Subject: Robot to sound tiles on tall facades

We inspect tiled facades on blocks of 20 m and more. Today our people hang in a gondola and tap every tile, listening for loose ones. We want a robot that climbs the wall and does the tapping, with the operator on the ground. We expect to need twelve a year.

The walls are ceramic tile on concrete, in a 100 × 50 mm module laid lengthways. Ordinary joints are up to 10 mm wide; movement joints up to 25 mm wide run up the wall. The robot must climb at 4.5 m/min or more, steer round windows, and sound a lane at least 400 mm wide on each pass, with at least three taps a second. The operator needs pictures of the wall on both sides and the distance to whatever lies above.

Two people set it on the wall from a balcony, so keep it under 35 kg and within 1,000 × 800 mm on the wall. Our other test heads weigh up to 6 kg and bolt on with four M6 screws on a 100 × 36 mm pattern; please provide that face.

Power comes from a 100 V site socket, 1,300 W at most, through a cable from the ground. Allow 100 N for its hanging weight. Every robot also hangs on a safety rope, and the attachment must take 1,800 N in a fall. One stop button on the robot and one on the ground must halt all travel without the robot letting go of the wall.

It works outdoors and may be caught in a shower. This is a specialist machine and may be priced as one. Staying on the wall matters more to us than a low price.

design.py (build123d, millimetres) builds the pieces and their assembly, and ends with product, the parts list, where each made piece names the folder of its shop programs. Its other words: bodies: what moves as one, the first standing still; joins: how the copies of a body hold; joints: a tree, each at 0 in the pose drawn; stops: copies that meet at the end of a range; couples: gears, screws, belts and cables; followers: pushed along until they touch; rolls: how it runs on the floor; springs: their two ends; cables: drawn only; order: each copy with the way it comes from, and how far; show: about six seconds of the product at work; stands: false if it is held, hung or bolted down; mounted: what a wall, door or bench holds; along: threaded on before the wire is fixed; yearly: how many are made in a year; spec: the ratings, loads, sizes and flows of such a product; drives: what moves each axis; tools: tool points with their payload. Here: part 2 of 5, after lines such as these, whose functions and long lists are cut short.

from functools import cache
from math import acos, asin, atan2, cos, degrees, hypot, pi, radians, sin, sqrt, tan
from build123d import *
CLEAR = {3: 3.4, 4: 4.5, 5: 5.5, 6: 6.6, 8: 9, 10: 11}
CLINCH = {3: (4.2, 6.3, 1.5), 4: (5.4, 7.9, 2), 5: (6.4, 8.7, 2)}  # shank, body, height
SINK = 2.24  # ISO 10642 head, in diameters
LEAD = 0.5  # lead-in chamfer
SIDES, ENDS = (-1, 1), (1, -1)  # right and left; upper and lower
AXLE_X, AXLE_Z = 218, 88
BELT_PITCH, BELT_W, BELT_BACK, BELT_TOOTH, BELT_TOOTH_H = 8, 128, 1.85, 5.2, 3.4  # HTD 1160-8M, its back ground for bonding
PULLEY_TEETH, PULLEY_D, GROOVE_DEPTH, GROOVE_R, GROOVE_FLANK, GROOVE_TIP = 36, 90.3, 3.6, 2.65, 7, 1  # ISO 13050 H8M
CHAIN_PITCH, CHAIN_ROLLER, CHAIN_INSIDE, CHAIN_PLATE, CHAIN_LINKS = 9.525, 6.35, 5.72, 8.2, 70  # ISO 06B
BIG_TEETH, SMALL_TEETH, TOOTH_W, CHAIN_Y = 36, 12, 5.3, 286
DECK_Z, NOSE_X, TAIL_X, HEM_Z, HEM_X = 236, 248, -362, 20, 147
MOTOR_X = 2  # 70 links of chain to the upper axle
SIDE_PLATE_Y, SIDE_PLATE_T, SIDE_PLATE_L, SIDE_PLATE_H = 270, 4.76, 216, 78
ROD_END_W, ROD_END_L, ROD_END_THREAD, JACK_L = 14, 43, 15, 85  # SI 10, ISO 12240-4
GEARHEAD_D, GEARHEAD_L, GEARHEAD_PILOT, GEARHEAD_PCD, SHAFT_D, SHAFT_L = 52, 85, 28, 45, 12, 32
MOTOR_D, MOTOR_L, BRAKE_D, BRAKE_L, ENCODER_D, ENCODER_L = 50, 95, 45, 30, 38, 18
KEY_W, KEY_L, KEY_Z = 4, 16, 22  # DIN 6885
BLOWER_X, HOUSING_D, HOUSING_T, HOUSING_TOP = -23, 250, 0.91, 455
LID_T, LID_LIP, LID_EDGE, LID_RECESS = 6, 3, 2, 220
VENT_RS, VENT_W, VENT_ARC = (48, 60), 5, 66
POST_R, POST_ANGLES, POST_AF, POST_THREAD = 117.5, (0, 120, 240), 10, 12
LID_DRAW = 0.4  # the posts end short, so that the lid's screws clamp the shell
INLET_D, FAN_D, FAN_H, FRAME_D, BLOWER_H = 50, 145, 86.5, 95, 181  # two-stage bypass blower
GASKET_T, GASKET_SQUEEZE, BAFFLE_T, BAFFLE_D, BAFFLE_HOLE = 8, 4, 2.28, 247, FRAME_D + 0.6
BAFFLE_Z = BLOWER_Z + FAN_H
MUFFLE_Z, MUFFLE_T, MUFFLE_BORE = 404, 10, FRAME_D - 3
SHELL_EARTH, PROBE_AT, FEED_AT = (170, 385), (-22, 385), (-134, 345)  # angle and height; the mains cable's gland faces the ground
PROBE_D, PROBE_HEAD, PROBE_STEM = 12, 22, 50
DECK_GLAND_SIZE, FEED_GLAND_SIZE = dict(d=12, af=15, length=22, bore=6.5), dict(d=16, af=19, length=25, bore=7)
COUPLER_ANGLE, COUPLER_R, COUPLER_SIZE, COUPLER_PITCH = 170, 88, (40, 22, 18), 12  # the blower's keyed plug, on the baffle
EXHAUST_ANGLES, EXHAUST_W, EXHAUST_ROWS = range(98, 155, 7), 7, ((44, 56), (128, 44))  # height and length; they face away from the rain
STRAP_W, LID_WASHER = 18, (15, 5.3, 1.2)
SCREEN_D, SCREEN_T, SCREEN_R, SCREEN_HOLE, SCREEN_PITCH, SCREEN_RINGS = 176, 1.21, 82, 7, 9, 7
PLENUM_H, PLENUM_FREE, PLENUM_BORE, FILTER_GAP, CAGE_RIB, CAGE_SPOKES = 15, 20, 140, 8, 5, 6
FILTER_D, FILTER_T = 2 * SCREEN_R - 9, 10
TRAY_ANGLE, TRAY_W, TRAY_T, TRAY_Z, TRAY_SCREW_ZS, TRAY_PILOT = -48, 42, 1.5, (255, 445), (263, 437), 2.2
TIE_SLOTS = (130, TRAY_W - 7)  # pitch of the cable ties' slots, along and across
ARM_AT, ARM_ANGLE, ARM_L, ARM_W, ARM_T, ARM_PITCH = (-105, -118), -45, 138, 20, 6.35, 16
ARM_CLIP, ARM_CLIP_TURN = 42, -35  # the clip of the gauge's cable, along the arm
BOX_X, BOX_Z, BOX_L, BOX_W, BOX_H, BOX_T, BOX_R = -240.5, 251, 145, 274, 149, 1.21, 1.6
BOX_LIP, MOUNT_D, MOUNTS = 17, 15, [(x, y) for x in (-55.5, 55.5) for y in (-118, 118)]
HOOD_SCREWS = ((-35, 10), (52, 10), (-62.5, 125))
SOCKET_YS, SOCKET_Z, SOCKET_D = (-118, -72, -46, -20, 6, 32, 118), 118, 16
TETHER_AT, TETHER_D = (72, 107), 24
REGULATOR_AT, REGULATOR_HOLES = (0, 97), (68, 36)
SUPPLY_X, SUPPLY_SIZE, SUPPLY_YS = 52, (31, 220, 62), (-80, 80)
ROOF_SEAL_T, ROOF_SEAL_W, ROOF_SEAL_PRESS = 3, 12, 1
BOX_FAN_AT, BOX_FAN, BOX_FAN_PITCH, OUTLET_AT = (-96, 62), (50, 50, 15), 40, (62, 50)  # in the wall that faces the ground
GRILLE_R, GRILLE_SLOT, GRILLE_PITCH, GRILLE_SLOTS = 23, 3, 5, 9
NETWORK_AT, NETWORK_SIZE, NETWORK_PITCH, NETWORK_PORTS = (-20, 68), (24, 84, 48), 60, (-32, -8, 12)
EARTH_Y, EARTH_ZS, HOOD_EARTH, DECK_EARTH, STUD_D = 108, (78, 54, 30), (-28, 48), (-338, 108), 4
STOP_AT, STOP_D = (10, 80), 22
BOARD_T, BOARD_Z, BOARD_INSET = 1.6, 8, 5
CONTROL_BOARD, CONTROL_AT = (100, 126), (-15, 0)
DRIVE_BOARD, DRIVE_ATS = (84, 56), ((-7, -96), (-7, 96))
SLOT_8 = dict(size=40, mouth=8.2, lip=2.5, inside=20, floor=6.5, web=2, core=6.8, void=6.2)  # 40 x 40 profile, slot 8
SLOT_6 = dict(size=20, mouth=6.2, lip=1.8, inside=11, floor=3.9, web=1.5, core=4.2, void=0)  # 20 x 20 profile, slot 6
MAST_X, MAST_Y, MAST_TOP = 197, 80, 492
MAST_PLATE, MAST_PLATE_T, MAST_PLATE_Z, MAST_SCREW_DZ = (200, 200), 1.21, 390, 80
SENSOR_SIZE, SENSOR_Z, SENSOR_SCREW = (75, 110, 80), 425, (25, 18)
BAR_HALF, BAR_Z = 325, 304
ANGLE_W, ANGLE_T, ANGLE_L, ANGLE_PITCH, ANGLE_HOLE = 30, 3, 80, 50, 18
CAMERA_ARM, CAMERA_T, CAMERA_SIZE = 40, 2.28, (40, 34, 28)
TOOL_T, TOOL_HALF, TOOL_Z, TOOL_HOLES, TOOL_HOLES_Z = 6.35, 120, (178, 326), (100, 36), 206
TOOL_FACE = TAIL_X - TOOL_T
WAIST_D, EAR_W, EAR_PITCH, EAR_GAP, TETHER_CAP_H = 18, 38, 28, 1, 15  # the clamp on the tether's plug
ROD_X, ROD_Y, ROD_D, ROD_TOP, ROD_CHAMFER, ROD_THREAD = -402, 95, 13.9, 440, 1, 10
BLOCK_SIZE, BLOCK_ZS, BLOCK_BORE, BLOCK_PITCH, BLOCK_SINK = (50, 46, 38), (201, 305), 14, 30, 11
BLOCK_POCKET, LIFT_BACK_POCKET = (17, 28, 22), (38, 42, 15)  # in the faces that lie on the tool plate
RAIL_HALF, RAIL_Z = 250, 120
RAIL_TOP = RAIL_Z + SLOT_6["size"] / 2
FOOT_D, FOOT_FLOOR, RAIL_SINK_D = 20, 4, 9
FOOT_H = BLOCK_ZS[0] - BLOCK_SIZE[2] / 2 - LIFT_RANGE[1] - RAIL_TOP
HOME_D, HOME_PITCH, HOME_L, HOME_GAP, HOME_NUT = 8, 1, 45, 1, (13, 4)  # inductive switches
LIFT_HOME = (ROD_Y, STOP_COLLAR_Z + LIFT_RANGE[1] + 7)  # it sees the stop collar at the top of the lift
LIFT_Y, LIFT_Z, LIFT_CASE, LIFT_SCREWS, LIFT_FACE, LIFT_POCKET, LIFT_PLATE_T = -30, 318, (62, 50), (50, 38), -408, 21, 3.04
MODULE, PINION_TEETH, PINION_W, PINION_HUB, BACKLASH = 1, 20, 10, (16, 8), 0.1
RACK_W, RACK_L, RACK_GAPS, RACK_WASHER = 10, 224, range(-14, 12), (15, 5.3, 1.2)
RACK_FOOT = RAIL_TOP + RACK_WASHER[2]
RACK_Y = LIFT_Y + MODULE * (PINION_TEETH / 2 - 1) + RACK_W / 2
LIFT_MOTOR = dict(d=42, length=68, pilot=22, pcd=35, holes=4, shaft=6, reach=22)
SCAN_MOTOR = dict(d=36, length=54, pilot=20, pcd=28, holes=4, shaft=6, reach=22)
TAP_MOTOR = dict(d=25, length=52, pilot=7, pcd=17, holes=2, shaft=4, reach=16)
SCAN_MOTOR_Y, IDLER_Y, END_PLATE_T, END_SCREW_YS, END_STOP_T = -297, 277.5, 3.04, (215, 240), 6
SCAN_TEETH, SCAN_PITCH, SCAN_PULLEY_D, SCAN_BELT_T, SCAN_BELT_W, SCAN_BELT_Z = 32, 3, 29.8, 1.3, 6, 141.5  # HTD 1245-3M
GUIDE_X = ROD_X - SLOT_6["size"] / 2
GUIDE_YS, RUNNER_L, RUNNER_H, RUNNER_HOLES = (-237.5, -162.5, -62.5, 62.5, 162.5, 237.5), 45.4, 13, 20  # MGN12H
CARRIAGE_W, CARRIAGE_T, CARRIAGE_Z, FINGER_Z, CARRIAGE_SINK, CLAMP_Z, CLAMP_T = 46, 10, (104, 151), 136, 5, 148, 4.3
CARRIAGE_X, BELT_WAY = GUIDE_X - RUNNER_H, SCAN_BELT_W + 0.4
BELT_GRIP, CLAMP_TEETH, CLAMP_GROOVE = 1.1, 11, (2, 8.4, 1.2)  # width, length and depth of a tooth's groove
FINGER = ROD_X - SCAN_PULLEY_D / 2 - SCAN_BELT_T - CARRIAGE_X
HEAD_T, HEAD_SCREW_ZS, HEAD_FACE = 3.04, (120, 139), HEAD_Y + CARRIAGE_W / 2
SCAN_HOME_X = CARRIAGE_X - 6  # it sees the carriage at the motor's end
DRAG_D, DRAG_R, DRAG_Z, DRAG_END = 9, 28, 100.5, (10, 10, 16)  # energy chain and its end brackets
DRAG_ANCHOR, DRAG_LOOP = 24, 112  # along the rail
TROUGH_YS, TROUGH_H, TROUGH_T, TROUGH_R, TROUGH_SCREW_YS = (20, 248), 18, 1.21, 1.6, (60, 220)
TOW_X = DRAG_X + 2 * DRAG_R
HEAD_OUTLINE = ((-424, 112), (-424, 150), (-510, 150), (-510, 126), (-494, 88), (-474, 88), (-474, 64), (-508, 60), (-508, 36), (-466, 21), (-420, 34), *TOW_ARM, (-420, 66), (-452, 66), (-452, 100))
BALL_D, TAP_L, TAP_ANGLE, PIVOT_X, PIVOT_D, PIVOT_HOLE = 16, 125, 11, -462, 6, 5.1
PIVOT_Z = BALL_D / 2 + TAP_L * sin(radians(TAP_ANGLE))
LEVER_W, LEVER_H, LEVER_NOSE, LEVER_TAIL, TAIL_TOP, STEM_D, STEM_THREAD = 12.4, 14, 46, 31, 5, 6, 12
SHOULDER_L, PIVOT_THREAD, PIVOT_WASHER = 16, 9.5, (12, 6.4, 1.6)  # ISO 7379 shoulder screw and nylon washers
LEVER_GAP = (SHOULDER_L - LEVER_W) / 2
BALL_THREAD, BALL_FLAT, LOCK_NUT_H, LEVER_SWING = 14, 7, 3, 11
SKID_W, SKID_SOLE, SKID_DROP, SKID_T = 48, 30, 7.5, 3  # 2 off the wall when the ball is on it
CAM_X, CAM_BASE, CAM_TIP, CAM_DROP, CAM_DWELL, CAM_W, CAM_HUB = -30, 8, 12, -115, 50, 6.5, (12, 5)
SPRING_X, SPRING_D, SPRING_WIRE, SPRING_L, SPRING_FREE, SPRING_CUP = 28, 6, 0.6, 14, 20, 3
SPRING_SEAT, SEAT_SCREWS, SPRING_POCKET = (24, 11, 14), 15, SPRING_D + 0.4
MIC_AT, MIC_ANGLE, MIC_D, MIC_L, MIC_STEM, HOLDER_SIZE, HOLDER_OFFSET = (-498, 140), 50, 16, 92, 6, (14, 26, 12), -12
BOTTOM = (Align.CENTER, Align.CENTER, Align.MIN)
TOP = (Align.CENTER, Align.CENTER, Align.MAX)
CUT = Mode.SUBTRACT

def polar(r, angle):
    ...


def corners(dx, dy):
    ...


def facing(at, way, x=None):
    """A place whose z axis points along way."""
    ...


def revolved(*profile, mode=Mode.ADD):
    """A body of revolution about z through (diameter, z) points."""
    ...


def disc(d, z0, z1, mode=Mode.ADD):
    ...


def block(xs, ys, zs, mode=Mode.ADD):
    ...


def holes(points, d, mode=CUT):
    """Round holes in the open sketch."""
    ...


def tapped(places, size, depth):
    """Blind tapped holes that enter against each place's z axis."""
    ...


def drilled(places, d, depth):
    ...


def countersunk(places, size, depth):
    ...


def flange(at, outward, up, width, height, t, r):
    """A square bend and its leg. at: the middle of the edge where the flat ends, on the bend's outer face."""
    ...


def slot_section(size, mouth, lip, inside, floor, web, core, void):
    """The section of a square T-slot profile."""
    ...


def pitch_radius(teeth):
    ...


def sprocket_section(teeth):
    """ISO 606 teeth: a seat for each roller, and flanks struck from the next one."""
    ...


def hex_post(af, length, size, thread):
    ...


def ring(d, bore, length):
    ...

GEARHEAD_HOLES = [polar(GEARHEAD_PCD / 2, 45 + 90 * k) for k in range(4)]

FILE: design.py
# ================================================================ blower housing
SHELL_H = HOUSING_TOP - LID_LIP - DECK_Z
SHELL_SEAM = 0.4
SHELL_HOLES = [(*FEED_AT, FEED_GLAND_SIZE["d"] + 0.3), (*PROBE_AT, PROBE_D + 0.3), (*SHELL_EARTH, CLEAR[4]), *[(TRAY_ANGLE, z, TRAY_PILOT) for z in TRAY_SCREW_ZS]]
ON_BAFFLE = Rot(0, 0, COUPLER_ANGLE) * Pos(COUPLER_R, 0) * Rot(0, 0, 90)
COUPLER_SCREWS = [(end * COUPLER_PITCH / 2 - COUPLER_SIZE[0] / 4, 0) for end in ENDS]


def on_shell(angle, z, out=0):
    """A place on the housing's outside, in the shell's own frame."""
    return facing((*polar(HOUSING_D / 2 + out, angle), z - DECK_Z), (*polar(1, angle), 0), (0, 0, 1))


@cache
def make_housing_shell():
    with BuildPart() as shell:
        disc(HOUSING_D, 0, SHELL_H)
        disc(HOUSING_D - 2 * HOUSING_T, 0, SHELL_H, CUT)
        with Locations(on_shell(POST_ANGLES[2], DECK_Z + SHELL_H / 2)):
            Box(SHELL_H, SHELL_SEAM, 10, mode=CUT)
        for z, length in EXHAUST_ROWS:
            with BuildSketch(*[Plane(on_shell(angle, DECK_Z + z)) for angle in EXHAUST_ANGLES]):
                SlotOverall(length, EXHAUST_W)
            extrude(amount=-5, mode=CUT)
        for angle, z, d in SHELL_HOLES:
            drilled([on_shell(angle, z)], d, 5)
    return shell.part


@cache
def make_seam_strap():
    """Bonded over the shell's seam; it lies on the x axis."""
    half = degrees(STRAP_W / HOUSING_D)
    with BuildPart() as strap:
        with BuildSketch():
            Circle(HOUSING_D / 2 + HOUSING_T)
            Circle(HOUSING_D / 2, mode=CUT)
            Polygon((0, 0), polar(HOUSING_D, -half), polar(HOUSING_D, half), align=None, mode=Mode.INTERSECT)
        extrude(amount=SHELL_H)
    return strap.part


def vent_arcs():
    """Radius, start and end angle of each cooling slot in the lid."""
    return [(r, 90 * k - VENT_ARC / 2, 90 * k + VENT_ARC / 2) for r in VENT_RS for k in range(4)]


@cache
def make_housing_lid():
    with BuildPart() as lid:
        disc(HOUSING_D, LID_T - LID_LIP, LID_T)
        fillet(lid.edges().filter_by(GeomType.CIRCLE).sort_by(Axis.Z)[-1], LID_EDGE)
        disc(HOUSING_D - 2 * HOUSING_T - 0.6, 0, LID_T - LID_LIP)
        disc(LID_RECESS, 0, LID_T - LID_LIP, CUT)
        with BuildSketch():
            for r, start, end in vent_arcs():
                SlotArc(Edge.make_circle(r, start_angle=start, end_angle=end), VENT_W)
            holes([polar(POST_R, a) for a in POST_ANGLES], CLEAR[5], Mode.ADD)
        extrude(amount=LID_T, dir=(0, 0, 1), mode=CUT)
    return lid.part


@cache
def make_baffle():
    """Centres the blower, clamps it on its gasket, and parts the working air from the cooling air"""
    with BuildPart() as baffle:
        with BuildSketch():
            Circle(BAFFLE_D / 2)
            Circle(BAFFLE_HOLE / 2, mode=CUT)
            holes([polar(POST_R, a) for a in POST_ANGLES], CLEAR[5])
            with Locations(ON_BAFFLE):
                holes(COUPLER_SCREWS, CLEAR[3])
        extrude(amount=BAFFLE_T)
    return baffle.part


@cache
def make_baffle_post():
    return hex_post(POST_AF, BAFFLE_Z - DECK_Z, 5, POST_THREAD)


@cache
def make_lid_post():
    return hex_post(POST_AF, HOUSING_TOP - LID_T - LID_DRAW - BAFFLE_Z - BAFFLE_T, 5, POST_THREAD)


@cache
def make_blower_gasket():
    """Closed-cell foam, drawn free; deck and baffle spring back under the blower, and leave it squeezed by 30%"""
    return ring(FAN_D - 45, INLET_D + 4, GASKET_T)


@cache
def make_muffle():
    """A foam floor that grips the blower's frame and leads the cooling air into it"""
    with BuildPart() as muffle:
        with BuildSketch():
            Circle(BAFFLE_D / 2)
            Circle(MUFFLE_BORE / 2, mode=CUT)
            holes([polar(POST_R + 2, a) for a in POST_ANGLES], POST_AF + 7)
        extrude(amount=MUFFLE_T)
    return muffle.part


SCREEN_EARS = [polar(SCREEN_R, a) for a in POST_ANGLES]


def screen_outline():
    with BuildSketch() as outline:
        Circle(FILTER_D / 2 + 1)
        with PolarLocations(FILTER_D / 2, len(POST_ANGLES)):
            SlotOverall(SCREEN_D - FILTER_D, 10)
        holes(SCREEN_EARS, CLEAR[4])
    return outline.sketch


@cache
def make_plenum_ring():
    """Closed-cell foam, drawn free; it walls the room behind the screen, from which the blower draws on the whole filter"""
    return ring(FILTER_D, PLENUM_BORE, PLENUM_FREE)


@cache
def make_intake_screen():
    """The air presses the filter onto it"""
    with BuildPart() as screen:
        with BuildSketch():
            add(screen_outline())
            holes([polar(SCREEN_PITCH * n, 60 * k / n) for n in range(1, SCREEN_RINGS + 1) for k in range(6 * n)] + [(0, 0)], SCREEN_HOLE)
        extrude(amount=SCREEN_T)
    return screen.part


@cache
def make_filter_cage():
    """Holds the filter; its three screws are in reach between the drives"""
    with BuildPart() as cage:
        with BuildSketch():
            add(screen_outline())
            Circle(FILTER_D / 2 + 1 - CAGE_RIB, mode=CUT)
            with PolarLocations(0, CAGE_SPOKES // 2):
                Rectangle(FILTER_D - CAGE_RIB, CAGE_RIB)
        extrude(amount=SCREEN_T)
    return cage.part


@cache
def make_intake_filter():
    """Open-cell foam, drawn free; it hangs on the three spacers"""
    with BuildPart() as pad:
        with BuildSketch():
            Circle(SCREEN_D / 2 + 2)
            holes(SCREEN_EARS, 8.2)
        extrude(amount=FILTER_T)
    return pad.part


@cache
def make_wire_tray():
    """A strip that carries the temperature probe's leads and their connectors up the side of the housing."""
    with BuildPart() as tray:
        with BuildSketch():
            with Locations(((TRAY_Z[1] - TRAY_Z[0]) / 2, 0)):
                RectangleRounded(TRAY_Z[1] - TRAY_Z[0], TRAY_W, 3)
                with GridLocations(*TIE_SLOTS, 2, 2):
                    SlotOverall(6, 2.5, mode=CUT)
            holes([(z - TRAY_Z[0], 0) for z in TRAY_SCREW_ZS], CLEAR[3])
        extrude(amount=TRAY_T)
    return tray.part


@cache
def make_gauge_arm():
    with BuildPart() as arm:
        with BuildSketch():
            with Locations((ARM_L / 2, 0)):
                SlotCenterToCenter(ARM_L, ARM_W)
            holes([(ARM_L, 0)], 34, Mode.ADD)
            holes([(0, 0), (ARM_PITCH, 0)], CLEAR[4])
            holes([(ARM_CLIP, 0)], 4)
            holes([(ARM_L, 0)], 12.3)
        extrude(amount=ARM_T)
    return arm.part


# ================================================================ box; the origin is the middle of its underside
def board_holes(size, at=(0, 0)):
    return [(at[0] + x, at[1] + y) for x, y in corners(size[0] - 2 * BOARD_INSET, size[1] - 2 * BOARD_INSET)]


BOARD_HOLES = board_holes(CONTROL_BOARD, CONTROL_AT) + [hole for at in DRIVE_ATS for hole in board_holes(DRIVE_BOARD, at)]
NETWORK_HOLES = [(NETWORK_AT[0] + side * NETWORK_PITCH / 2, NETWORK_AT[1]) for side in SIDES]
REGULATOR_SCREWS = [(REGULATOR_AT[0] + x, REGULATOR_AT[1] + y) for x, y in corners(*REGULATOR_HOLES)]
BOX_BEND = BOX_R + BOX_T
BOX_FAN_SCREWS = corners(BOX_FAN_PITCH, BOX_FAN_PITCH)
ROOF_SEAL_X = BOX_L / 2 - BOX_T - ROOF_SEAL_T


@cache
def make_box_base():
    """The floor, and the lower wall with all the sockets and both grilles."""
    back, flat = BOX_BEND - BOX_L / 2, BOX_W / 2 - BOX_T - BOX_BEND
    front, top, gap = ROOF_SEAL_X + ROOF_SEAL_PRESS, BOX_H - BOX_T - 0.3, BOX_LIP + 4
    with BuildPart() as base:
        block((back, front), (-flat, flat), (0, BOX_T))
        flange((back, 0, 0), (-1, 0, 0), (0, 0, 1), 2 * flat, top, BOX_T, BOX_R)
        for side in SIDES:
            flange(((gap - BOX_L / 2 + front) / 2, side * flat, 0), (0, side, 0), (0, 0, 1), front - gap + BOX_L / 2, BOX_LIP, BOX_T, BOX_R)
            flange((-BOX_L / 2, side * flat, (gap + top - 3) / 2), (0, side, 0), (1, 0, 0), top - 3 - gap, BOX_LIP, BOX_T, BOX_R)
        with BuildSketch():
            holes(MOUNTS, CLEAR[4], Mode.ADD)
            holes(BOARD_HOLES, CLINCH[3][0], Mode.ADD)
            holes([(SUPPLY_X, y) for y in SUPPLY_YS], CLEAR[3], Mode.ADD)
        extrude(amount=BOX_T, mode=CUT)
        with BuildSketch(Plane.YZ.offset(-BOX_L / 2)):
            holes([(y, SOCKET_Z) for y in SOCKET_YS], SOCKET_D + 0.3, Mode.ADD)
            holes([TETHER_AT], TETHER_D + 0.3, Mode.ADD)
            holes(NETWORK_HOLES, CLEAR[3], Mode.ADD)
            holes([(EARTH_Y, z) for z in EARTH_ZS], STUD_D, Mode.ADD)
            with Locations(BOX_FAN_AT):
                holes(BOX_FAN_SCREWS, CLEAR[3], Mode.ADD)
            for k in range(GRILLE_SLOTS):
                rise = GRILLE_PITCH * (k - GRILLE_SLOTS // 2)
                with Locations(*[(y, z + rise) for y, z in (BOX_FAN_AT, OUTLET_AT)]):
                    SlotOverall(2 * sqrt(GRILLE_R ** 2 - rise ** 2), GRILLE_SLOT)
        extrude(amount=BOX_T, mode=CUT)
        with BuildSketch(Plane.XZ):
            holes(HOOD_SCREWS, CLINCH[3][0], Mode.ADD)
        extrude(amount=BOX_W / 2, both=True, mode=CUT)
    return base.part


@cache
def make_box_hood():
    front, flat, eaves = BOX_L / 2 - BOX_BEND, BOX_W / 2 - BOX_BEND, BOX_H - BOX_BEND - 1.5
    with BuildPart() as hood:
        block((-BOX_L / 2, front), (-flat, flat), (BOX_H - BOX_T, BOX_H))
        flange((front, 0, BOX_H), (1, 0, 0), (0, 0, -1), 2 * flat, BOX_H, BOX_T, BOX_R)
        block((BOX_L / 2 - BOX_T, BOX_L / 2), (BOX_T + 0.5 - BOX_W / 2, BOX_W / 2 - BOX_T - 0.5), (0, eaves))
        for side in SIDES:
            flange(((front - BOX_L / 2) / 2, side * flat, BOX_H), (0, side, 0), (0, 0, -1), front + BOX_L / 2, BOX_H, BOX_T, BOX_R)
            block((front, BOX_L / 2), (side * (BOX_W / 2 - BOX_T), side * BOX_W / 2), (0, eaves))
        with BuildSketch(Plane.XZ):
            holes(HOOD_SCREWS, CLEAR[3], Mode.ADD)
        extrude(amount=BOX_W / 2, both=True, mode=CUT)
        drilled([(x, y, BOX_H) for x, y in REGULATOR_SCREWS], CLEAR[3], BOX_T)
        for (x, z), d in ((STOP_AT, STOP_D + 0.3), (HOOD_EARTH, STUD_D)):
            drilled([facing((x, BOX_W / 2, z), (0, 1, 0))], d, BOX_T)
    return hood.part


@cache
def make_roof_seal():
    """Closed-cell foam, drawn free, inside the face that the rain falls on: it shuts the hood's corners and the floor's edge"""
    width, height = BOX_W - 2 * (BOX_T - ROOF_SEAL_PRESS), BOX_H - BOX_T
    with BuildPart() as seal:
        with BuildSketch():
            with Locations((0, height / 2)):
                Rectangle(width, height)
                RectangleRounded(width - 2 * ROOF_SEAL_W, height - 2 * ROOF_SEAL_W, 5, mode=CUT)
        extrude(amount=ROOF_SEAL_T)
    return seal.part


def bare_board(size):
    with BuildPart() as board:
        with BuildSketch():
            Rectangle(*size)
            holes(board_holes(size), 3.2)
        extrude(amount=BOARD_T)
    return board.part


@cache
def make_control_board():
    return bare_board(CONTROL_BOARD)


@cache
def make_drive_board():
    return bare_board(DRIVE_BOARD)


# ================================================================ mast
MAST_L = MAST_TOP - DECK_Z
MAST_SCREWS = corners(2 * MAST_Y, 2 * MAST_SCREW_DZ)
SENSOR_SCREWS = [(side * SENSOR_SCREW[0], SENSOR_SCREW[1]) for side in SIDES]
CORE_THREAD = {8: 22, 5: 15}


@cache
def make_mast_post():
    with BuildPart() as post:
        extrude(slot_section(**SLOT_8), MAST_L)
        disc(8, 0, CORE_THREAD[8], CUT)
    return post.part


def slotted_bar(half):
    with BuildPart() as bar:
        extrude(slot_section(**SLOT_6), half, both=True)
        for end in ENDS:
            disc(5, end * half, end * (half - CORE_THREAD[5]), CUT)
    return bar.part


@cache
def make_camera_bar():
    return slotted_bar(BAR_HALF)


@cache
def make_mast_plate():
    with BuildPart() as plate:
        with BuildSketch():
            RectangleRounded(*MAST_PLATE, 3)
            holes(MAST_SCREWS, CLEAR[5])
            holes([(y, SENSOR_Z - MAST_PLATE_Z + z) for y, z in SENSOR_SCREWS], CLEAR[4])
        extrude(amount=MAST_PLATE_T)
    return plate.part


@cache
def make_bar_bracket():
    with BuildPart() as bracket:
        block((0, ANGLE_W), (0, ANGLE_T), (-ANGLE_L / 2, ANGLE_L / 2))
        block((0, ANGLE_T), (0, ANGLE_W), (-ANGLE_L / 2, ANGLE_L / 2))
        drilled([facing((SLOT_8["size"] / 2, 0, end * ANGLE_PITCH / 2), (0, -1, 0)) for end in ENDS], CLEAR[5], ANGLE_T)
        drilled([facing((0, ANGLE_HOLE, 0), (-1, 0, 0))], CLEAR[4], ANGLE_T)
    return bracket.part


@cache
def make_camera_bracket():
    with BuildPart() as bracket:
        with BuildSketch():
            with Locations((CAMERA_ARM / 2, 0)):
                SlotCenterToCenter(CAMERA_ARM, SLOT_6["size"])
            holes([(0, 0)], CLEAR[5])
            holes([(CAMERA_ARM, 0)], CLEAR[6])  # 1/4-20 camera screw
        extrude(amount=CAMERA_T)
    return bracket.part


# ================================================================ lift
BLOCKS = [(side * ROD_Y, z) for z in BLOCK_ZS for side in SIDES]
BLOCK_SCREWS = [(y + side * BLOCK_PITCH / 2, z) for y, z in BLOCKS for side in SIDES]
LIFT_HOLES = corners(*LIFT_SCREWS)
TOOL_SCREWS = [(y, TOOL_HOLES_Z + z) for y, z in corners(*TOOL_HOLES)]
EAR_AT = (TETHER_AT[0], BOX_Z + TETHER_AT[1])
EAR_YS = [side * EAR_PITCH / 2 for side in SIDES]
TOOL_WINDOWS = ((-76, 258, 68, 50), (0, 236, 68, 94), (63, 258, 42, 50), (36, BLOCK_ZS[1], 56, 26))  # the safety eye passes the tall one


@cache
def make_tool_plate():
    """Bolts to the tool face, carries the lift, and seats the tether's plug in an ear; x is the robot's Y and y its Z."""
    with BuildPart() as plate:
        with BuildSketch():
            with Locations((0, sum(TOOL_Z) / 2)):
                RectangleRounded(2 * TOOL_HALF, TOOL_Z[1] - TOOL_Z[0], 4)
            with Locations((LIFT_Y, LIFT_Z)):
                RectangleRounded(*LIFT_CASE, 4)
                holes(LIFT_HOLES, 4)
            for y, z, width, height in TOOL_WINDOWS:
                with Locations((y, z)):
                    RectangleRounded(width, height, 8, mode=CUT)
            holes([LIFT_HOME], HOME_D)
            with Locations((EAR_AT[0], TOOL_Z[1])):
                Rectangle(EAR_W, EAR_AT[1] - EAR_GAP / 2 - TOOL_Z[1], align=(Align.CENTER, Align.MIN))
            holes([EAR_AT], WAIST_D)
            holes(TOOL_SCREWS, CLEAR[6])
            holes(BLOCK_SCREWS, 5)
        extrude(amount=TOOL_T)
        tapped([facing((EAR_AT[0] + y, EAR_AT[1] - EAR_GAP / 2, TOOL_T / 2), (0, 1, 0)) for y in EAR_YS], 3, 7)
    return plate.part


@cache
def make_tether_cap():
    """Clamps the plug's waist, so that the tether hangs on the chassis and not on the box"""
    with BuildPart() as cap:
        with BuildSketch():
            with Locations((0, EAR_GAP / 2)):
                Rectangle(EAR_W, TETHER_CAP_H - EAR_GAP / 2, align=(Align.CENTER, Align.MIN))
            fillet(vertices().group_by(Axis.Y)[-1], 2)
            Circle(WAIST_D / 2, mode=CUT)
        extrude(amount=TOOL_T)
        drilled([facing((y, TETHER_CAP_H, TOOL_T / 2), (0, 1, 0)) for y in EAR_YS], CLEAR[3], TETHER_CAP_H)
    return cap.part


@cache
def make_guide_block():
    """A plain bearing for a lift rod, on its z axis."""
    (depth, width, height), foot = BLOCK_SIZE, TOOL_FACE - ROD_X
    with BuildPart() as guide:
        block((foot - depth, foot), (-width / 2, width / 2), (-height / 2, height / 2))
        disc(BLOCK_BORE, -height / 2, height / 2, CUT)
        chamfer(guide.edges().filter_by(GeomType.CIRCLE), LEAD)
        with Locations(*[facing((foot - depth, side * BLOCK_PITCH / 2, 0), (-1, 0, 0)) for side in SIDES]):
            CounterBoreHole(CLEAR[5] / 2, 4.75, BLOCK_SINK, depth)
        with BuildSketch(Plane.YZ.offset(foot)):
            RectangleRounded(*BLOCK_POCKET[:2], 6)
        extrude(amount=-BLOCK_POCKET[2], mode=CUT)
    return guide.part


ROD_L = ROD_TOP - RAIL_TOP - FOOT_FLOOR


@cache
def make_guide_rod():
    with BuildPart() as rod:
        disc(ROD_D, 0, ROD_L)
        chamfer(rod.edges().filter_by(GeomType.CIRCLE), ROD_CHAMFER)
        tapped([Rot(180, 0, 0)], 5, ROD_THREAD)
    return rod.part


@cache
def make_rod_foot():
    """Seats a rod on the rail, and stops the lift at the top."""
    with BuildPart() as foot:
        revolved((CLEAR[5], 0), (FOOT_D, 0), (FOOT_D, FOOT_H - LEAD), (FOOT_D - 2 * LEAD, FOOT_H), (BLOCK_BORE + 2 * LEAD, FOOT_H), (BLOCK_BORE, FOOT_H - LEAD),
                 (BLOCK_BORE, FOOT_FLOOR), (CLEAR[5], FOOT_FLOOR))
    return foot.part


LIFT_DEPTH = TOOL_FACE - LIFT_FACE
RACK_SLOT, RACK_WAY, LIFT_ROOM = RACK_W + 1.2, RACK_W + 0.3, MODULE * (PINION_TEETH + 5)

@cache
def make_lift_housing():
    """Covers the pinion and backs the rack; z = 0 lies on the tool plate"""
    with BuildPart() as housing:
        with BuildSketch():
            RectangleRounded(*LIFT_CASE, 4)
            holes(LIFT_HOLES, CLEAR[4])
        extrude(amount=LIFT_DEPTH)
        with BuildSketch():
            RectangleRounded(*LIFT_BACK_POCKET[:2], 6)
        extrude(amount=LIFT_BACK_POCKET[2], mode=CUT)
        drilled([(0, 0, LIFT_DEPTH)], LIFT_ROOM, LIFT_POCKET)
        with Locations((LIFT_Y - RACK_Y, 0, LIFT_DEPTH)):
            Box(RACK_WAY, LIFT_CASE[1], RACK_SLOT, align=TOP, mode=CUT)
    return housing.part


def motor_holes(motor):
    return [polar(motor["pcd"] / 2, 360 / motor["holes"] * (k + 0.5)) for k in range(motor["holes"])]


@cache
def make_lift_motor_plate():
    with BuildPart() as plate:
        with BuildSketch():
            RectangleRounded(*LIFT_CASE, 4)
            holes(LIFT_HOLES, CLEAR[4])
            holes([(0, 0)], LIFT_MOTOR["pilot"] + 0.2)
        extrude(amount=LIFT_PLATE_T)
        countersunk([(x, y, LIFT_PLATE_T) for x, y in motor_holes(LIFT_MOTOR)], 3, LIFT_PLATE_T)
    return plate.part


@cache
def make_lift_pinion():
    """Involute teeth of 20 degrees; one points along x"""
    pitch, pressure = MODULE * PINION_TEETH / 2, radians(20)
    base, root, tip = pitch * cos(pressure), pitch - 1.25 * MODULE, pitch + MODULE
    involute = lambda a: tan(a) - a
    half = lambda r: degrees((pi * MODULE - 2 * BACKLASH) / 4 / pitch + involute(pressure) - involute(acos(min(base / r, 1))))
    with BuildPart() as pinion:
        with BuildSketch():
            with BuildLine():
                for k in range(PINION_TEETH):
                    middle, step = 360 / PINION_TEETH * k, 360 / PINION_TEETH
                    for way in (-1, 1):
                        Line(polar(root, middle + way * half(base)), polar(base, middle + way * half(base)))
                        ThreePointArc(*[polar(r, middle + way * half(r)) for r in (base, pitch, tip)])
                    ThreePointArc(*[polar(tip, middle + way * half(tip)) for way in (-1, 0, 1)])
                    ThreePointArc(polar(root, middle + half(base)), polar(root, middle + step / 2), polar(root, middle + step - half(base)))
            make_face()
        extrude(amount=PINION_W, dir=(0, 0, 1))
        disc(PINION_HUB[0], PINION_W, PINION_W + PINION_HUB[1])
        disc(LIFT_MOTOR["shaft"], 0, PINION_W + PINION_HUB[1], CUT)
        drilled([facing((PINION_HUB[0] / 2, 0, PINION_W + PINION_HUB[1] / 2), (1, 0, 0))], 3, PINION_HUB[0] / 2)
    return pinion.part


@cache
def make_lift_rack():
    """Its teeth point along -y"""
    line, slope, gap = MODULE - RACK_W / 2, tan(radians(20)), pi * MODULE / 4
    with BuildPart() as rack:
        Box(RACK_W, RACK_W, RACK_L, align=BOTTOM)
        with BuildSketch(Plane.YZ):
            with Locations(*[(line, LIFT_Z - RACK_FOOT + k * pi * MODULE) for k in RACK_GAPS]):
                Polygon(*[(y * MODULE, way * (gap - y * MODULE * slope)) for y, way in ((-1, -1), (1.25, -1), (1.25, 1), (-1, 1))], align=None)
        extrude(amount=RACK_W / 2, both=True, mode=CUT)
        tapped([Rot(180, 0, 0)], 5, 12)
    return rack.part


# ================================================================ cross rail and sounding head
RAIL_HOLES = (-ROD_Y, RACK_Y, ROD_Y)


@cache
def make_scan_rail():
    """The screws of rods and rack bear on the floor of its slot."""
    with BuildPart() as rail:
        add(slotted_bar(RAIL_HALF))
        drilled([facing((0, SLOT_6["size"] / 2, y), (0, 1, 0)) for y in RAIL_HOLES], CLEAR[5], SLOT_6["size"])
        drilled([facing((0, -SLOT_6["size"] / 2, y), (0, -1, 0)) for y in RAIL_HOLES], RAIL_SINK_D, SLOT_6["size"] / 2 - SLOT_6["floor"])
    return rail.part


@cache
def make_scan_motor_plate():
    """The origin is on the motor, and x runs along the rail."""
    length = -SCAN_MOTOR_Y - END_SCREW_YS[0] + 9
    with BuildPart() as plate:
        with BuildSketch():
            Rectangle(length, SLOT_6["size"], align=(Align.MIN, Align.CENTER))
            fillet(vertices(), 2)
            Circle(SCAN_MOTOR["d"] / 2 + 3)
            holes([(0, 0)], SCAN_MOTOR["pilot"] + 0.2)
            holes([(-SCAN_MOTOR_Y - y, 0) for y in END_SCREW_YS], CLEAR[4])
        extrude(amount=END_PLATE_T)
        countersunk([(x, y, END_PLATE_T) for x, y in motor_holes(SCAN_MOTOR)], 3, END_PLATE_T)
    return plate.part


@cache
def make_idler_plate():
    """Slides in the rail's slot to tension the belt."""
    length = IDLER_Y - END_SCREW_YS[0] + 9
    with BuildPart() as plate:
        with BuildSketch():
            Rectangle(length, SLOT_6["size"], align=(Align.MIN, Align.CENTER))
            fillet(vertices().group_by(Axis.X)[-1], 2)
            Circle(SLOT_6["size"] / 2)
            holes([(0, 0)], CLEAR[5])
            holes([(IDLER_Y - y, 0) for y in END_SCREW_YS], CLEAR[4])
        extrude(amount=END_PLATE_T)
    return plate.part


def rail_stop(reach, *threads):
    """Screwed to the rail's end; it reaches so far toward the head."""
    with BuildPart() as stop:
        with BuildSketch():
            with Locations((SLOT_6["size"] / 2, 0)):
                RectangleRounded(SLOT_6["size"] + reach, SLOT_6["size"] - 0.5, 2, align=(Align.MAX, Align.CENTER))
            holes([(0, 0)], CLEAR[5])
            for at in threads:
                holes([at], HOME_D)
        extrude(amount=END_STOP_T)
    return stop.part


@cache
def make_end_stop():
    return rail_stop(RUNNER_H - 2)


@cache
def make_home_stop():
    """The stop at the motor's end; it carries the scan's home switch"""
    return rail_stop(GUIDE_X - SCAN_HOME_X + HOME_D, (SCAN_HOME_X - ROD_X, 0))


DRAG_SCREW = 10  # from the bracket's end


@cache
def make_chain_trough():
    """The energy chain's lower run lies on its leg; z = 0 lies under the rail, and x runs along it"""
    half, length = SLOT_6["size"] / 2, TROUGH_YS[1] - TROUGH_YS[0]
    flat = TROUGH_R + TROUGH_T - half
    with BuildPart() as trough:
        block(TROUGH_YS, (flat, half), (0, TROUGH_T))
        flange((sum(TROUGH_YS) / 2, flat, 0), (0, -1, 0), (0, 0, 1), length, TROUGH_H, TROUGH_T, TROUGH_R)
        drilled([(y, 0, TROUGH_T) for y in TROUGH_SCREW_YS], CLEAR[4], TROUGH_T)
        drilled([facing((DRAG_ANCHOR + DRAG_SCREW, -half, RAIL_Z - half - DRAG_Z), (0, -1, 0))], CLEAR[3], TROUGH_T)
    return trough.part


CARRIAGE_SCREWS = corners(RUNNER_HOLES, RUNNER_HOLES)
CLAMP_SCREWS = [(side * RUNNER_HOLES / 2, CLAMP_Z - RAIL_Z) for side in SIDES]


@cache
def make_carriage():
    """z = 0 lies on the runner; the finger reaches back to the belt."""
    low, high = (z - RAIL_Z for z in CARRIAGE_Z)
    with BuildPart() as carriage:
        block((-CARRIAGE_W / 2, CARRIAGE_W / 2), (low, high), (0, CARRIAGE_T))
        block((-CARRIAGE_W / 2, CARRIAGE_W / 2), (FINGER_Z - RAIL_Z, high), (-FINGER, 0))
        with Locations(*[(x, y, CARRIAGE_T) for x, y in CARRIAGE_SCREWS]):
            CounterBoreHole(CLEAR[3] / 2, 3, CARRIAGE_SINK)
        drilled([(x, y, CARRIAGE_T) for x, y in CLAMP_SCREWS], CLEAR[3], CARRIAGE_T + FINGER)
        tapped([facing((-CARRIAGE_W / 2, z - RAIL_Z, CARRIAGE_T / 2), (-1, 0, 0)) for z in HEAD_SCREW_ZS], 4, 8)
    return carriage.part


@cache
def make_belt_clamp():
    """Squeezes the belt and takes every tooth along its length; z = 0 lies on the carriage's finger"""
    belt, (width, length, depth) = SCAN_BELT_Z - RAIL_Z, CLAMP_GROOVE
    with BuildPart() as clamp:
        block((-15, 15), (FINGER_Z - RAIL_Z, CARRIAGE_Z[1] - RAIL_Z), (-CLAMP_T, 0))
        block((-15, 15), (belt - BELT_WAY / 2, belt + BELT_WAY / 2), (-BELT_GRIP, 0), CUT)
        with BuildSketch():
            with Locations((0, belt)):
                with GridLocations(SCAN_PITCH, 0, CLAMP_TEETH, 1):
                    SlotOverall(length, width, rotation=90)
        extrude(amount=-BELT_GRIP - depth, mode=CUT)
        drilled(CLAMP_SCREWS, 3, CLAMP_T)
    return clamp.part


# The lever's frame within the head plate's: x runs from the pivot to the ball.
IN_HEAD = Pos(-PIVOT_X, PIVOT_Z) * Rot(0, 0, -TAP_ANGLE)
CAM_AT = Pos(CAM_X, TAIL_TOP + CAM_BASE)
SPRING_FOOT = LEVER_H / 2 - SPRING_CUP
SEAT_Y = SPRING_FOOT + SPRING_L - SPRING_CUP + SPRING_SEAT[1] / 2
SEAT_HOLES = [(SPRING_X + side * SEAT_SCREWS / 2, SEAT_Y + 1) for side in SIDES]


@cache
def make_head_plate():
    """x is the robot's -X and y its Z; z = 0 lies on the carriage."""
    with BuildPart() as plate:
        with BuildSketch():
            Polygon(*[(-x, z) for x, z in HEAD_OUTLINE[::-1]], align=None)
            fillet(vertices(), 3)
            holes([(CARRIAGE_T / 2 - CARRIAGE_X, z) for z in HEAD_SCREW_ZS] + [(-MIC_AT[0], MIC_AT[1])], CLEAR[4])
            holes([(-TOW_X, DRAG_Z)], CLEAR[3])
            with Locations((466, 126)):
                RectangleRounded(32, 26, 6, mode=CUT)
            with Locations(IN_HEAD):
                holes([(0, 0)], PIVOT_HOLE)
                holes([CAM_AT], TAP_MOTOR["pilot"] + 0.2)
                holes(SEAT_HOLES, CLEAR[3])
        extrude(amount=HEAD_T, dir=(0, 0, 1))
        countersunk([IN_HEAD * CAM_AT * Pos(x, y) * Rot(180, 0, 0) for x, y in motor_holes(TAP_MOTOR)], 3, HEAD_T)
    return plate.part


@cache
def make_tap_lever():
    """The cam presses its tail toward the wall and lets it go."""
    half = LEVER_H / 2
    with BuildPart() as lever:
        with BuildSketch():
            Polygon((-LEVER_TAIL, TAIL_TOP), (-LEVER_TAIL, 0), (-half, -half), (LEVER_NOSE, -half), (LEVER_NOSE, half), (-half, half), (-2 * half, TAIL_TOP), align=None)
            Circle(PIVOT_D / 2 + 0.05, mode=CUT)
        extrude(amount=LEVER_W / 2, both=True)
        drilled([facing((SPRING_X, half, 0), (0, 1, 0))], SPRING_POCKET, SPRING_CUP)
        tapped([facing((LEVER_NOSE, 0, 0), (1, 0, 0))], STEM_D, STEM_THREAD + 1)
    return lever.part


STEM_L = TAP_L - LEVER_NOSE + STEM_THREAD


@cache
def make_sounding_rod():
    with BuildPart() as rod:
        disc(STEM_D, 0, STEM_L)
        chamfer(rod.edges().filter_by(GeomType.CIRCLE), LEAD)
    return rod.part


@cache
def make_ball_skid():
    """Clamped behind the ball; it bridges a joint up to 28 wide, so that the ball drops only 2 into it"""
    half = [(SKID_SOLE / 2, -SKID_DROP), (SKID_W / 2, -3), (SKID_W / 2, 0), (STEM_D, STEM_D + 1)]
    with BuildPart() as skid:
        with BuildSketch():
            Polygon(*half, *[(-x, y) for x, y in half[::-1]], align=None)
            fillet(vertices(), 2)
            Circle(STEM_D / 2 + 0.1, mode=CUT)
        extrude(amount=SKID_T)
    return skid.part


@cache
def make_tap_cam():
    """Two snail lobes; it turns clockwise"""
    with BuildPart() as cam:
        with BuildSketch() as lobes:
            with BuildLine():
                for drop in (CAM_DROP, CAM_DROP + 180):
                    Line(polar(CAM_TIP, drop), polar(CAM_BASE, drop))
                    CenterArc((0, 0), CAM_BASE, drop, CAM_DWELL)
                    Spline(*[polar(CAM_BASE + (CAM_TIP - CAM_BASE) * (k / 8) ** 1.5, drop + CAM_DWELL + (180 - CAM_DWELL) * k / 8) for k in range(9)])
            make_face()
            fillet([v for v in lobes.vertices() if min((Vector(v) - Vector(polar(CAM_BASE, a))).length for a in (CAM_DROP, CAM_DROP + 180)) < 0.01], 1.7)
        extrude(amount=CAM_W, dir=(0, 0, 1))
        disc(CAM_HUB[0], CAM_W, CAM_W + CAM_HUB[1])
        disc(TAP_MOTOR["shaft"], 0, CAM_W + CAM_HUB[1], CUT)
        drilled([facing((CAM_HUB[0] / 2, 0, CAM_W + CAM_HUB[1] / 2), (1, 0, 0))], 3, CAM_HUB[0] / 2)
    return cam.part


@cache
def make_spring_seat():
    """z = 0 lies on the head plate"""
    with BuildPart() as seat:
        Box(*SPRING_SEAT, align=TOP)
        drilled([facing((0, -SPRING_SEAT[1] / 2, -LEVER_GAP - LEVER_W / 2), (0, -1, 0))], SPRING_POCKET, SPRING_CUP)
        drilled([(x - SPRING_X, y - SEAT_Y) for x, y in SEAT_HOLES], 3, SPRING_SEAT[2])
    return seat.part


@cache
def make_tap_spring():
    return ring(SPRING_D, SPRING_D - 2 * SPRING_WIRE, SPRING_L)


@cache
def make_microphone_holder():
    length, width, height = HOLDER_SIZE
    with BuildPart() as holder:
        with Locations((0, HOLDER_OFFSET / 2)):
            Box(*HOLDER_SIZE, align=BOTTOM)
        drilled([(0, 0, height)], CLEAR[4], height)
        drilled([facing((length / 2, HOLDER_OFFSET, height / 2), (1, 0, 0))], MIC_STEM, length)
        drilled([(0, HOLDER_OFFSET, height)], 3, height / 2)
    return holder.part


# ================================================================ fasteners
CAP_HEAD = {3: 5.5, 4: 7, 5: 8.5, 6: 10, 8: 13}
BUTTON_HEAD = {3: 5.7, 4: 7.6, 5: 9.5, 6: 10.5, 10: 17.5}
WASHER = (9, 4.3, 0.8)  # ISO 7089 M4
KEY_AF = {3: 2, 4: 2.5, 5: 3, 6: 4, 8: 5, 10: 6}
NUT = {4: (7, 3.2), 5: (8, 4.7), 6: (10, 5.2), 10: (16, 8.4)}  # across flats, height


def hexagon(af, z0, z1, mode=Mode.ADD):
    with BuildSketch(Plane.XY.offset(z0)) as section:
        RegularPolygon(af / 2, 6, major_radius=False)
    extrude(section.sketch, z1 - z0, dir=(0, 0, 1), mode=mode)


def shank(d, length):
    return (0, -length), (d * 0.78, -length), (d, 0.11 * d - length)


@cache
def cap_screw(d, length):
    with BuildPart() as screw:
        revolved(*shank(d, length), (d, 0), (CAP_HEAD[d], 0), (CAP_HEAD[d], 0.9 * d), (0.9 * CAP_HEAD[d], d), (0, d))
        hexagon(KEY_AF[d] * 1.25, 0.45 * d, d, CUT)
    return screw.part


@cache
def button_screw(d, length):
    head, height = BUTTON_HEAD[d], 0.55 * d
    with BuildPart() as screw:
        with BuildSketch(Plane.XZ):
            with BuildLine():
                Polyline((0.2 * head, height), (0, height), *[(w / 2, z) for w, z in shank(d, length)], (d / 2, 0), (head / 2, 0), (head / 2, 0.15 * height))
                RadiusArc((head / 2, 0.15 * height), (0.2 * head, height), -0.55 * head)
            make_face()
        revolve(axis=Axis.Z)
        hexagon(KEY_AF[d], 0.35 * height, height, CUT)
    return screw.part


@cache
def sunk_screw(d, length):
    with BuildPart() as screw:
        revolved(*shank(d, length), (d, (1 - SINK) * d / 2), (SINK * d, 0), (0, 0))
        hexagon(KEY_AF[d], -0.44 * d, 0, CUT)
    return screw.part


@cache
def set_screw(d, length):
    with BuildPart() as screw:
        revolved(*shank(d, length), (d, 0), (0, 0))
        hexagon(d / 2, -0.39 * length, 0, CUT)
    return screw.part


@cache
def tapping_screw(d, length):
    with BuildPart() as screw:
        revolved((0, -length), (0.6, -length), (d, 0.8 * d - length), (d, 0), (1.9 * d, 0), (1.9 * d, 0.45 * d), (1.24 * d, 0.83 * d), (0, 0.83 * d))
    return screw.part


@cache
def stud(d, length):
    with BuildPart() as rod:
        revolved(*shank(d, length), (d, 0), (0, 0))
    return rod.part


@cache
def clinch_stud(d, length):
    with BuildPart() as rod:
        revolved(*[(w, -z) for w, z in shank(d, length)], (d, 0), (0, 0))
    return rod.part


@cache
def nut(d, insert=0, height=None):
    af, height = NUT[d][0], height or NUT[d][1]
    with BuildPart() as piece:
        hexagon(af, 0, height)
        revolved((0, 0), (af, 0), (1.2 * af, 0.15 * af), (1.2 * af, height - 0.15 * af), (af, height), (0, height), mode=Mode.INTERSECT)
        if insert:
            revolved((0, height), (0.94 * af, height), (0.8 * af, height + insert), (0, height + insert))
        disc(d, 0, height + insert, CUT)
    return piece.part


@cache
def panel_nut(d, af=None, height=3):
    with BuildPart() as piece:
        hexagon(af or d + 4, 0, height)
        disc(d, 0, height, CUT)
    return piece.part


@cache
def standoff(length):
    """M4, with a stud at z = 0 and a thread at its other end."""
    with BuildPart() as piece:
        hexagon(7, 0, length)
        revolved(*shank(4, 6), (4, 0), (0, 0))
        drilled([(0, 0, length)], 4, 6)
    return piece.part


@cache
def clinch_nut(d):
    neck, body, height = CLINCH[d]
    with BuildPart() as piece:
        revolved((d, -0.9), (neck, -0.9), (neck, 0), (body, 0), (body, height), (d, height))
    return piece.part


@cache
def slot_nut(d, slot):
    """z = 0 is the profile's face, and x runs along the slot."""
    lip, (length, width, shoulder, height, foot) = {8: (SLOT_8["lip"], (16, 16, 5, 6, 14)), 6: (SLOT_6["lip"], (10, 10, 1.6, 3.4, 6.4))}[slot]
    with BuildPart() as piece:
        with BuildSketch(Plane.YZ):
            half = [(foot / 2, -lip - height), (width / 2, -lip - shoulder), (width / 2, -lip)]
            Polygon(*half, *[(-y, z) for y, z in half[::-1]], align=None)
        extrude(amount=length / 2, both=True)
        disc(d, 0, -lip - height, CUT)
    return piece.part


@cache
def bearing_ring(size, outer):
    """The row of balls is a band on the outer ring that runs in the inner ring's groove"""
    bore, outside, width = size
    race, play = bore + 0.32 * (outside - bore), 0.05 * outer
    land, band, near = race + 2 * play, race - 0.07 * (outside - bore) + 2 * play, 0.4 * width + play
    back = outside if outer else bore
    with BuildPart() as piece:
        revolved((back, 0), (land, 0), (land, near), (band, near), (band, width - near), (land, width - near), (land, width), (back, width))
    return piece.part


# ================================================================ bought units
@cache
def track_belt():
    """HTD 8M, with a tooth in every groove."""
    straight, pitch_r = 2 * AXLE_X, PULLEY_TEETH * BELT_PITCH / 2 / pi
    teeth = []
    for k in range(round((2 * straight + 2 * pi * pitch_r) / BELT_PITCH / 2) + 1):
        s = k * BELT_PITCH
        run = min(max(s - pi * pitch_r / 2, 0), straight)
        x, y = polar(PULLEY_D / 2 - BELT_TOOTH_H + BELT_TOOTH / 2, degrees((s - run) / pitch_r))
        teeth += [(AXLE_X - run + x, way * y) for way in ((1, -1) if k else (1,))]
    with BuildPart() as belt:
        with BuildSketch():
            SlotCenterToCenter(straight, PULLEY_D + 2 * BELT_BACK)
            SlotCenterToCenter(straight, PULLEY_D, mode=CUT)
            holes(teeth, BELT_TOOTH, Mode.ADD)
        extrude(amount=BELT_W / 2, both=True)
    return belt.part


def chain_pins():
    """The rollers' centres, from the far side of the chain wheel round."""
    big, small, span = pitch_radius(BIG_TEETH), pitch_radius(SMALL_TEETH), AXLE_X - MOTOR_X
    wrap = degrees(acos((small - big) / span))
    leave, arrive = Vector(polar(big, wrap)) + Vector(AXLE_X, 0), Vector(polar(small, wrap)) + Vector(MOTOR_X, 0)
    first, last = wrap / 360 * BIG_TEETH, CHAIN_LINKS / 2 - (180 - wrap) / 360 * SMALL_TEETH
    pins = []
    for k in range(CHAIN_LINKS // 2 + 1):
        if k <= first:
            pins.append(Vector(polar(big, 360 * k / BIG_TEETH)) + Vector(AXLE_X, 0))
        elif k < last:
            pins.append(leave + (arrive - leave) * ((k - first) / (last - first)))
        else:
            pins.append(Vector(polar(small, 180 - 360 * (CHAIN_LINKS / 2 - k) / SMALL_TEETH)) + Vector(MOTOR_X, 0))
    return pins + [Vector(p.X, -p.Y) for p in pins[-2:0:-1]]


@cache
def drive_chain():
    pins, plate = chain_pins(), 1.2
    links = [Pos((a + b) / 2) * Rot(0, 0, degrees(atan2((b - a).Y, (b - a).X))) for a, b in zip(pins, pins[1:] + pins[:1])]
    with BuildPart() as chain:
        with BuildSketch():
            holes(pins, CHAIN_ROLLER, Mode.ADD)
        extrude(amount=CHAIN_INSIDE / 2, both=True)
        for layer in (0, 1):
            with BuildSketch(*[Plane.XY.offset(way * (CHAIN_INSIDE / 2 + (layer + 0.5) * plate)) for way in SIDES]):
                with Locations(*links[layer::2]):
                    SlotCenterToCenter(CHAIN_PITCH, CHAIN_PLATE - layer)
            extrude(amount=plate / 2, both=True)
    return chain.part


SPROCKET_Z = CHAIN_Y - TOOTH_W / 2 - SIDE_PLATE_Y
KEY_FLOOR = SHAFT_D / 2 - 2.5


@cache
def drive_sprocket():
    with BuildPart() as sprocket:
        extrude(Pos(0, 0, SPROCKET_Z) * sprocket_section(SMALL_TEETH), TOOTH_W, dir=(0, 0, 1))
        disc(25, SPROCKET_Z + TOOTH_W, SHAFT_L)
        disc(SHAFT_D, 0, SHAFT_L, CUT)
        block((0, KEY_FLOOR + KEY_W + 0.3), (-KEY_W / 2, KEY_W / 2), (0, SHAFT_L), CUT)
        drilled([facing((12.5, 0, KEY_Z + 4), (1, 0, 0))], 4, 7)
    return sprocket.part


@cache
def shaft_key():
    with BuildPart() as key:
        with BuildSketch(Plane.YZ.offset(KEY_FLOOR)):
            with Locations((0, KEY_Z)):
                SlotOverall(KEY_L, KEY_W, rotation=90)
        extrude(amount=KEY_W)
    return key.part


MOTOR_END = -GEARHEAD_L - MOTOR_L
DRIVE_END = MOTOR_END - BRAKE_L - ENCODER_L


@cache
def drive_gearhead():
    with BuildPart() as case:
        revolved((0, -GEARHEAD_L), (GEARHEAD_D, -GEARHEAD_L), (GEARHEAD_D, -74), (GEARHEAD_D - 1, -74), (GEARHEAD_D - 1, -22), (GEARHEAD_D, -22), (GEARHEAD_D, 0),
                 (GEARHEAD_PILOT - 0.04, 0), (GEARHEAD_PILOT - 0.04, 3), (SHAFT_D + 0.1, 3), (SHAFT_D + 0.1, -19.9), (36.2, -19.9), (36.2, -30.1), (0, -30.1))
        drilled(GEARHEAD_HOLES, 5, 10)
    return case.part


@cache
def drive_shaft():
    with BuildPart() as shaft:
        revolved((0, -30), (36, -30), (36, -20), (SHAFT_D, -20), (SHAFT_D, SHAFT_L - LEAD), (SHAFT_D - 2 * LEAD, SHAFT_L), (0, SHAFT_L))
        add(shaft_key(), mode=CUT)
    return shaft.part


@cache
def drive_motor():
    with BuildPart() as motor:
        revolved((0, MOTOR_END), (MOTOR_D - 2, MOTOR_END), (MOTOR_D, MOTOR_END + 1), (MOTOR_D, -GEARHEAD_L), (0, -GEARHEAD_L))
    return motor.part


@cache
def drive_brake():
    with BuildPart() as brake:
        disc(BRAKE_D, MOTOR_END - BRAKE_L, MOTOR_END)
        chamfer(brake.edges().filter_by(GeomType.CIRCLE), 1)
    return brake.part


@cache
def drive_encoder():
    """Its cap carries the socket of the whole drive, which therefore draws out through the wall."""
    with BuildPart() as encoder:
        disc(ENCODER_D, DRIVE_END, DRIVE_END + ENCODER_L)
        fillet(encoder.edges().filter_by(GeomType.CIRCLE).sort_by(Axis.Z)[0], 3)
        disc(SOCKET_D - 4, DRIVE_END - 8, DRIVE_END)
    return encoder.part


@cache
def rod_end():
    """The eye is on z, and the shank runs along -x."""
    with BuildPart() as end:
        disc(28, -5.25, 5.25)
        Sphere(9.5)
        disc(30, -ROD_END_W / 2, ROD_END_W / 2, Mode.INTERSECT)
        with Locations(facing((-ROD_END_L, 0, 0), (1, 0, 0))):
            Cylinder(9, 6.5, align=BOTTOM)
            Cone(7.5, 5.2, ROD_END_L - 12, align=BOTTOM)
            Cylinder(7.5, 24, align=BOTTOM)
        drilled([facing((-ROD_END_L, 0, 0), (-1, 0, 0))], 10, ROD_END_THREAD + 5)
        disc(10.05, -ROD_END_W, ROD_END_W, CUT)
    return end.part


@cache
def blower_case():
    """Fan shell with its diffuser, motor frame and cooling fan cover"""
    with BuildPart() as case:
        revolved((INLET_D - 6, 0), (FAN_D - 8, 0), (FAN_D, 4), (FAN_D, FAN_H), (FRAME_D, FAN_H), (FRAME_D, 112), (FRAME_D - 8, 112), (FRAME_D - 8, 146), (FRAME_D, 146),
                 (FRAME_D, BLOWER_H - 3), (FRAME_D - 6, BLOWER_H), (56, BLOWER_H), (56, BLOWER_H - 2), (FRAME_D - 5, BLOWER_H - 2), (FRAME_D - 5, 162), (10.1, 162), (10.1, 156.1),
                 (51, 156.1), (51, 91.9), (10.1, 91.9), (10.1, FAN_H - 4), (FAN_D - 3, FAN_H - 4), (FAN_D - 3, 34), (INLET_D - 6, 34), (INLET_D - 6, 32), (FAN_D - 3, 32),
                 (FAN_D - 3, 4), (FAN_D - 8, 1.5), (INLET_D - 6, 1.5))
        with Locations((0, 0, 73)):
            with PolarLocations(FAN_D / 2, 12):
                Box(10, 24, 13, mode=CUT)
        with Locations((0, 0, 102)):
            with PolarLocations(FRAME_D / 2 - 10, 4):
                Box(30, 22, 12, mode=CUT)
        drilled([(*polar(18, 90 * k), 162) for k in range(4)], 10, 7)
    return case.part


@cache
def blower_rotor():
    """Two impellers, the armature and the cooling fan"""
    with BuildPart() as rotor:
        disc(10, 8, 174)
        disc(50, 92, 156)
        for z in (6, 40):
            disc(125, z + 10, z + 11.5)
            with Locations((0, 0, z)):
                with PolarLocations(42, 9):
                    Box(42, 1.2, 10, rotation=(0, 0, 35), align=BOTTOM)
        with Locations((0, 0, 170)):
            with PolarLocations(22, 8):
                Box(38, 9, 1.2, rotation=(35, 0, 0))
    return rotor.part


@cache
def gear_motor(d, length, pilot, pcd, holes, shaft, reach):
    """Gearhead, motor and encoder cap below z = 0."""
    with BuildPart() as case:
        revolved((0, -length), (d - 5, -length), (d - 2, 1.5 - length), (d - 2, 11 - length), (d - 1, 11 - length), (d - 1, -0.38 * length), (d, -0.38 * length), (d, 0),
                 (pilot, 0), (pilot, 2), (shaft + 0.1, 2), (shaft + 0.1, -6.9), (shaft + 4.2, -6.9), (shaft + 4.2, -10.1), (0, -10.1))
        drilled(motor_holes(dict(pcd=pcd, holes=holes)), 3, 6)
    return case.part


@cache
def gear_motor_shaft(shaft, reach, **_):
    with BuildPart() as output:
        revolved((0, -10), (shaft + 4, -10), (shaft + 4, -7), (shaft, -7), (shaft, reach), (0, reach))
        block((shaft / 2 - 0.5, shaft), (-shaft, shaft), (4, reach), CUT)
    return output.part


def toothed_wheel(bore):
    """HTD 3M, flanged; z = 0 is the middle of the belt."""
    half = SCAN_BELT_W / 2 + 0.5
    with BuildSketch() as section:
        Circle(SCAN_PULLEY_D / 2)
        with PolarLocations(SCAN_PULLEY_D / 2 - 0.3, SCAN_TEETH):
            Circle(0.95, mode=CUT)
    extrude(section.sketch, half, both=True)
    for way in SIDES:
        disc(SCAN_PULLEY_D + 4, way * half, way * (half + 1))
    disc(bore, -half - 1, half + 1, CUT)


@cache
def scan_pulley():
    with BuildPart() as pulley:
        toothed_wheel(SCAN_MOTOR["shaft"])
        revolved((SCAN_MOTOR["shaft"], 4.5), (16, 4.5), (16, 11), (SCAN_MOTOR["shaft"], 11))
        drilled([facing((8, 0, 8), (1, 0, 0))], 3, 8)
    return pulley.part


@cache
def scan_idler():
    with BuildPart() as idler:
        toothed_wheel(8.1)
    return idler.part


IDLER_FOOT = RAIL_TOP + END_PLATE_T - SCAN_BELT_Z


@cache
def idler_stud():
    with BuildPart() as pin:
        revolved((0, IDLER_FOOT - 11), (5, IDLER_FOOT - 11), (5, IDLER_FOOT), (11, IDLER_FOOT), (11, -4.6), (8, -4.6), (8, 4.6), (11, 4.6), (11, 7), (0, 7))
        hexagon(4, 4.6, 7, CUT)
    return pin.part


@cache
def scan_belt():
    """HTD 3M without its teeth"""
    with BuildPart() as belt:
        with BuildSketch():
            SlotCenterToCenter(IDLER_Y - SCAN_MOTOR_Y, SCAN_PULLEY_D + 2 * SCAN_BELT_T)
            SlotCenterToCenter(IDLER_Y - SCAN_MOTOR_Y, SCAN_PULLEY_D, mode=CUT)
        extrude(amount=SCAN_BELT_W / 2, both=True)
    return belt.part


def guide_section(play):
    with BuildSketch(Plane.YZ) as section:
        Rectangle(12 + 2 * play, 8 + play, align=(Align.CENTER, Align.MIN))
        holes([(way * 6, 5.6) for way in SIDES], 2.4 - 2 * play)
    return section.sketch


@cache
def guide_rail():
    with BuildPart() as rail:
        extrude(guide_section(0), RAIL_HALF, both=True)
        with Locations((0, 0, 8)):
            with GridLocations(25, 0, 20, 1):
                CounterBoreHole(1.75, 3, 4.5)
    return rail.part


@cache
def guide_runner():
    with BuildPart() as runner:
        block((-RUNNER_L / 2, RUNNER_L / 2), (-13.5, 13.5), (3, RUNNER_H))
        extrude(guide_section(0.04), RUNNER_L, both=True, mode=CUT)
        drilled([(x, y, RUNNER_H) for x, y in CARRIAGE_SCREWS], 3, 3.6)
    return runner.part


@cache
def stop_collar():
    with BuildPart() as collar:
        revolved((14, 0), (25, 0), (25, 12), (14, 12))
        drilled([facing((-12.5, 0, 6), (-1, 0, 0))], 6, 8)
    return collar.part


@cache
def pivot_screw():
    with BuildPart() as screw:
        revolved(*shank(5, SHOULDER_L + PIVOT_THREAD), (5, -SHOULDER_L), (PIVOT_D, -SHOULDER_L), (PIVOT_D, 0), (10, 0), (10, 4), (9, 4.5), (0, 4.5))
        hexagon(3, 2, 4.5, CUT)
    return screw.part


@cache
def sounding_ball():
    with BuildPart() as ball:
        Sphere(BALL_D / 2)
        disc(BALL_D, -BALL_D, -BALL_FLAT, CUT)
        disc(STEM_D, -BALL_D, 0, CUT)
    return ball.part
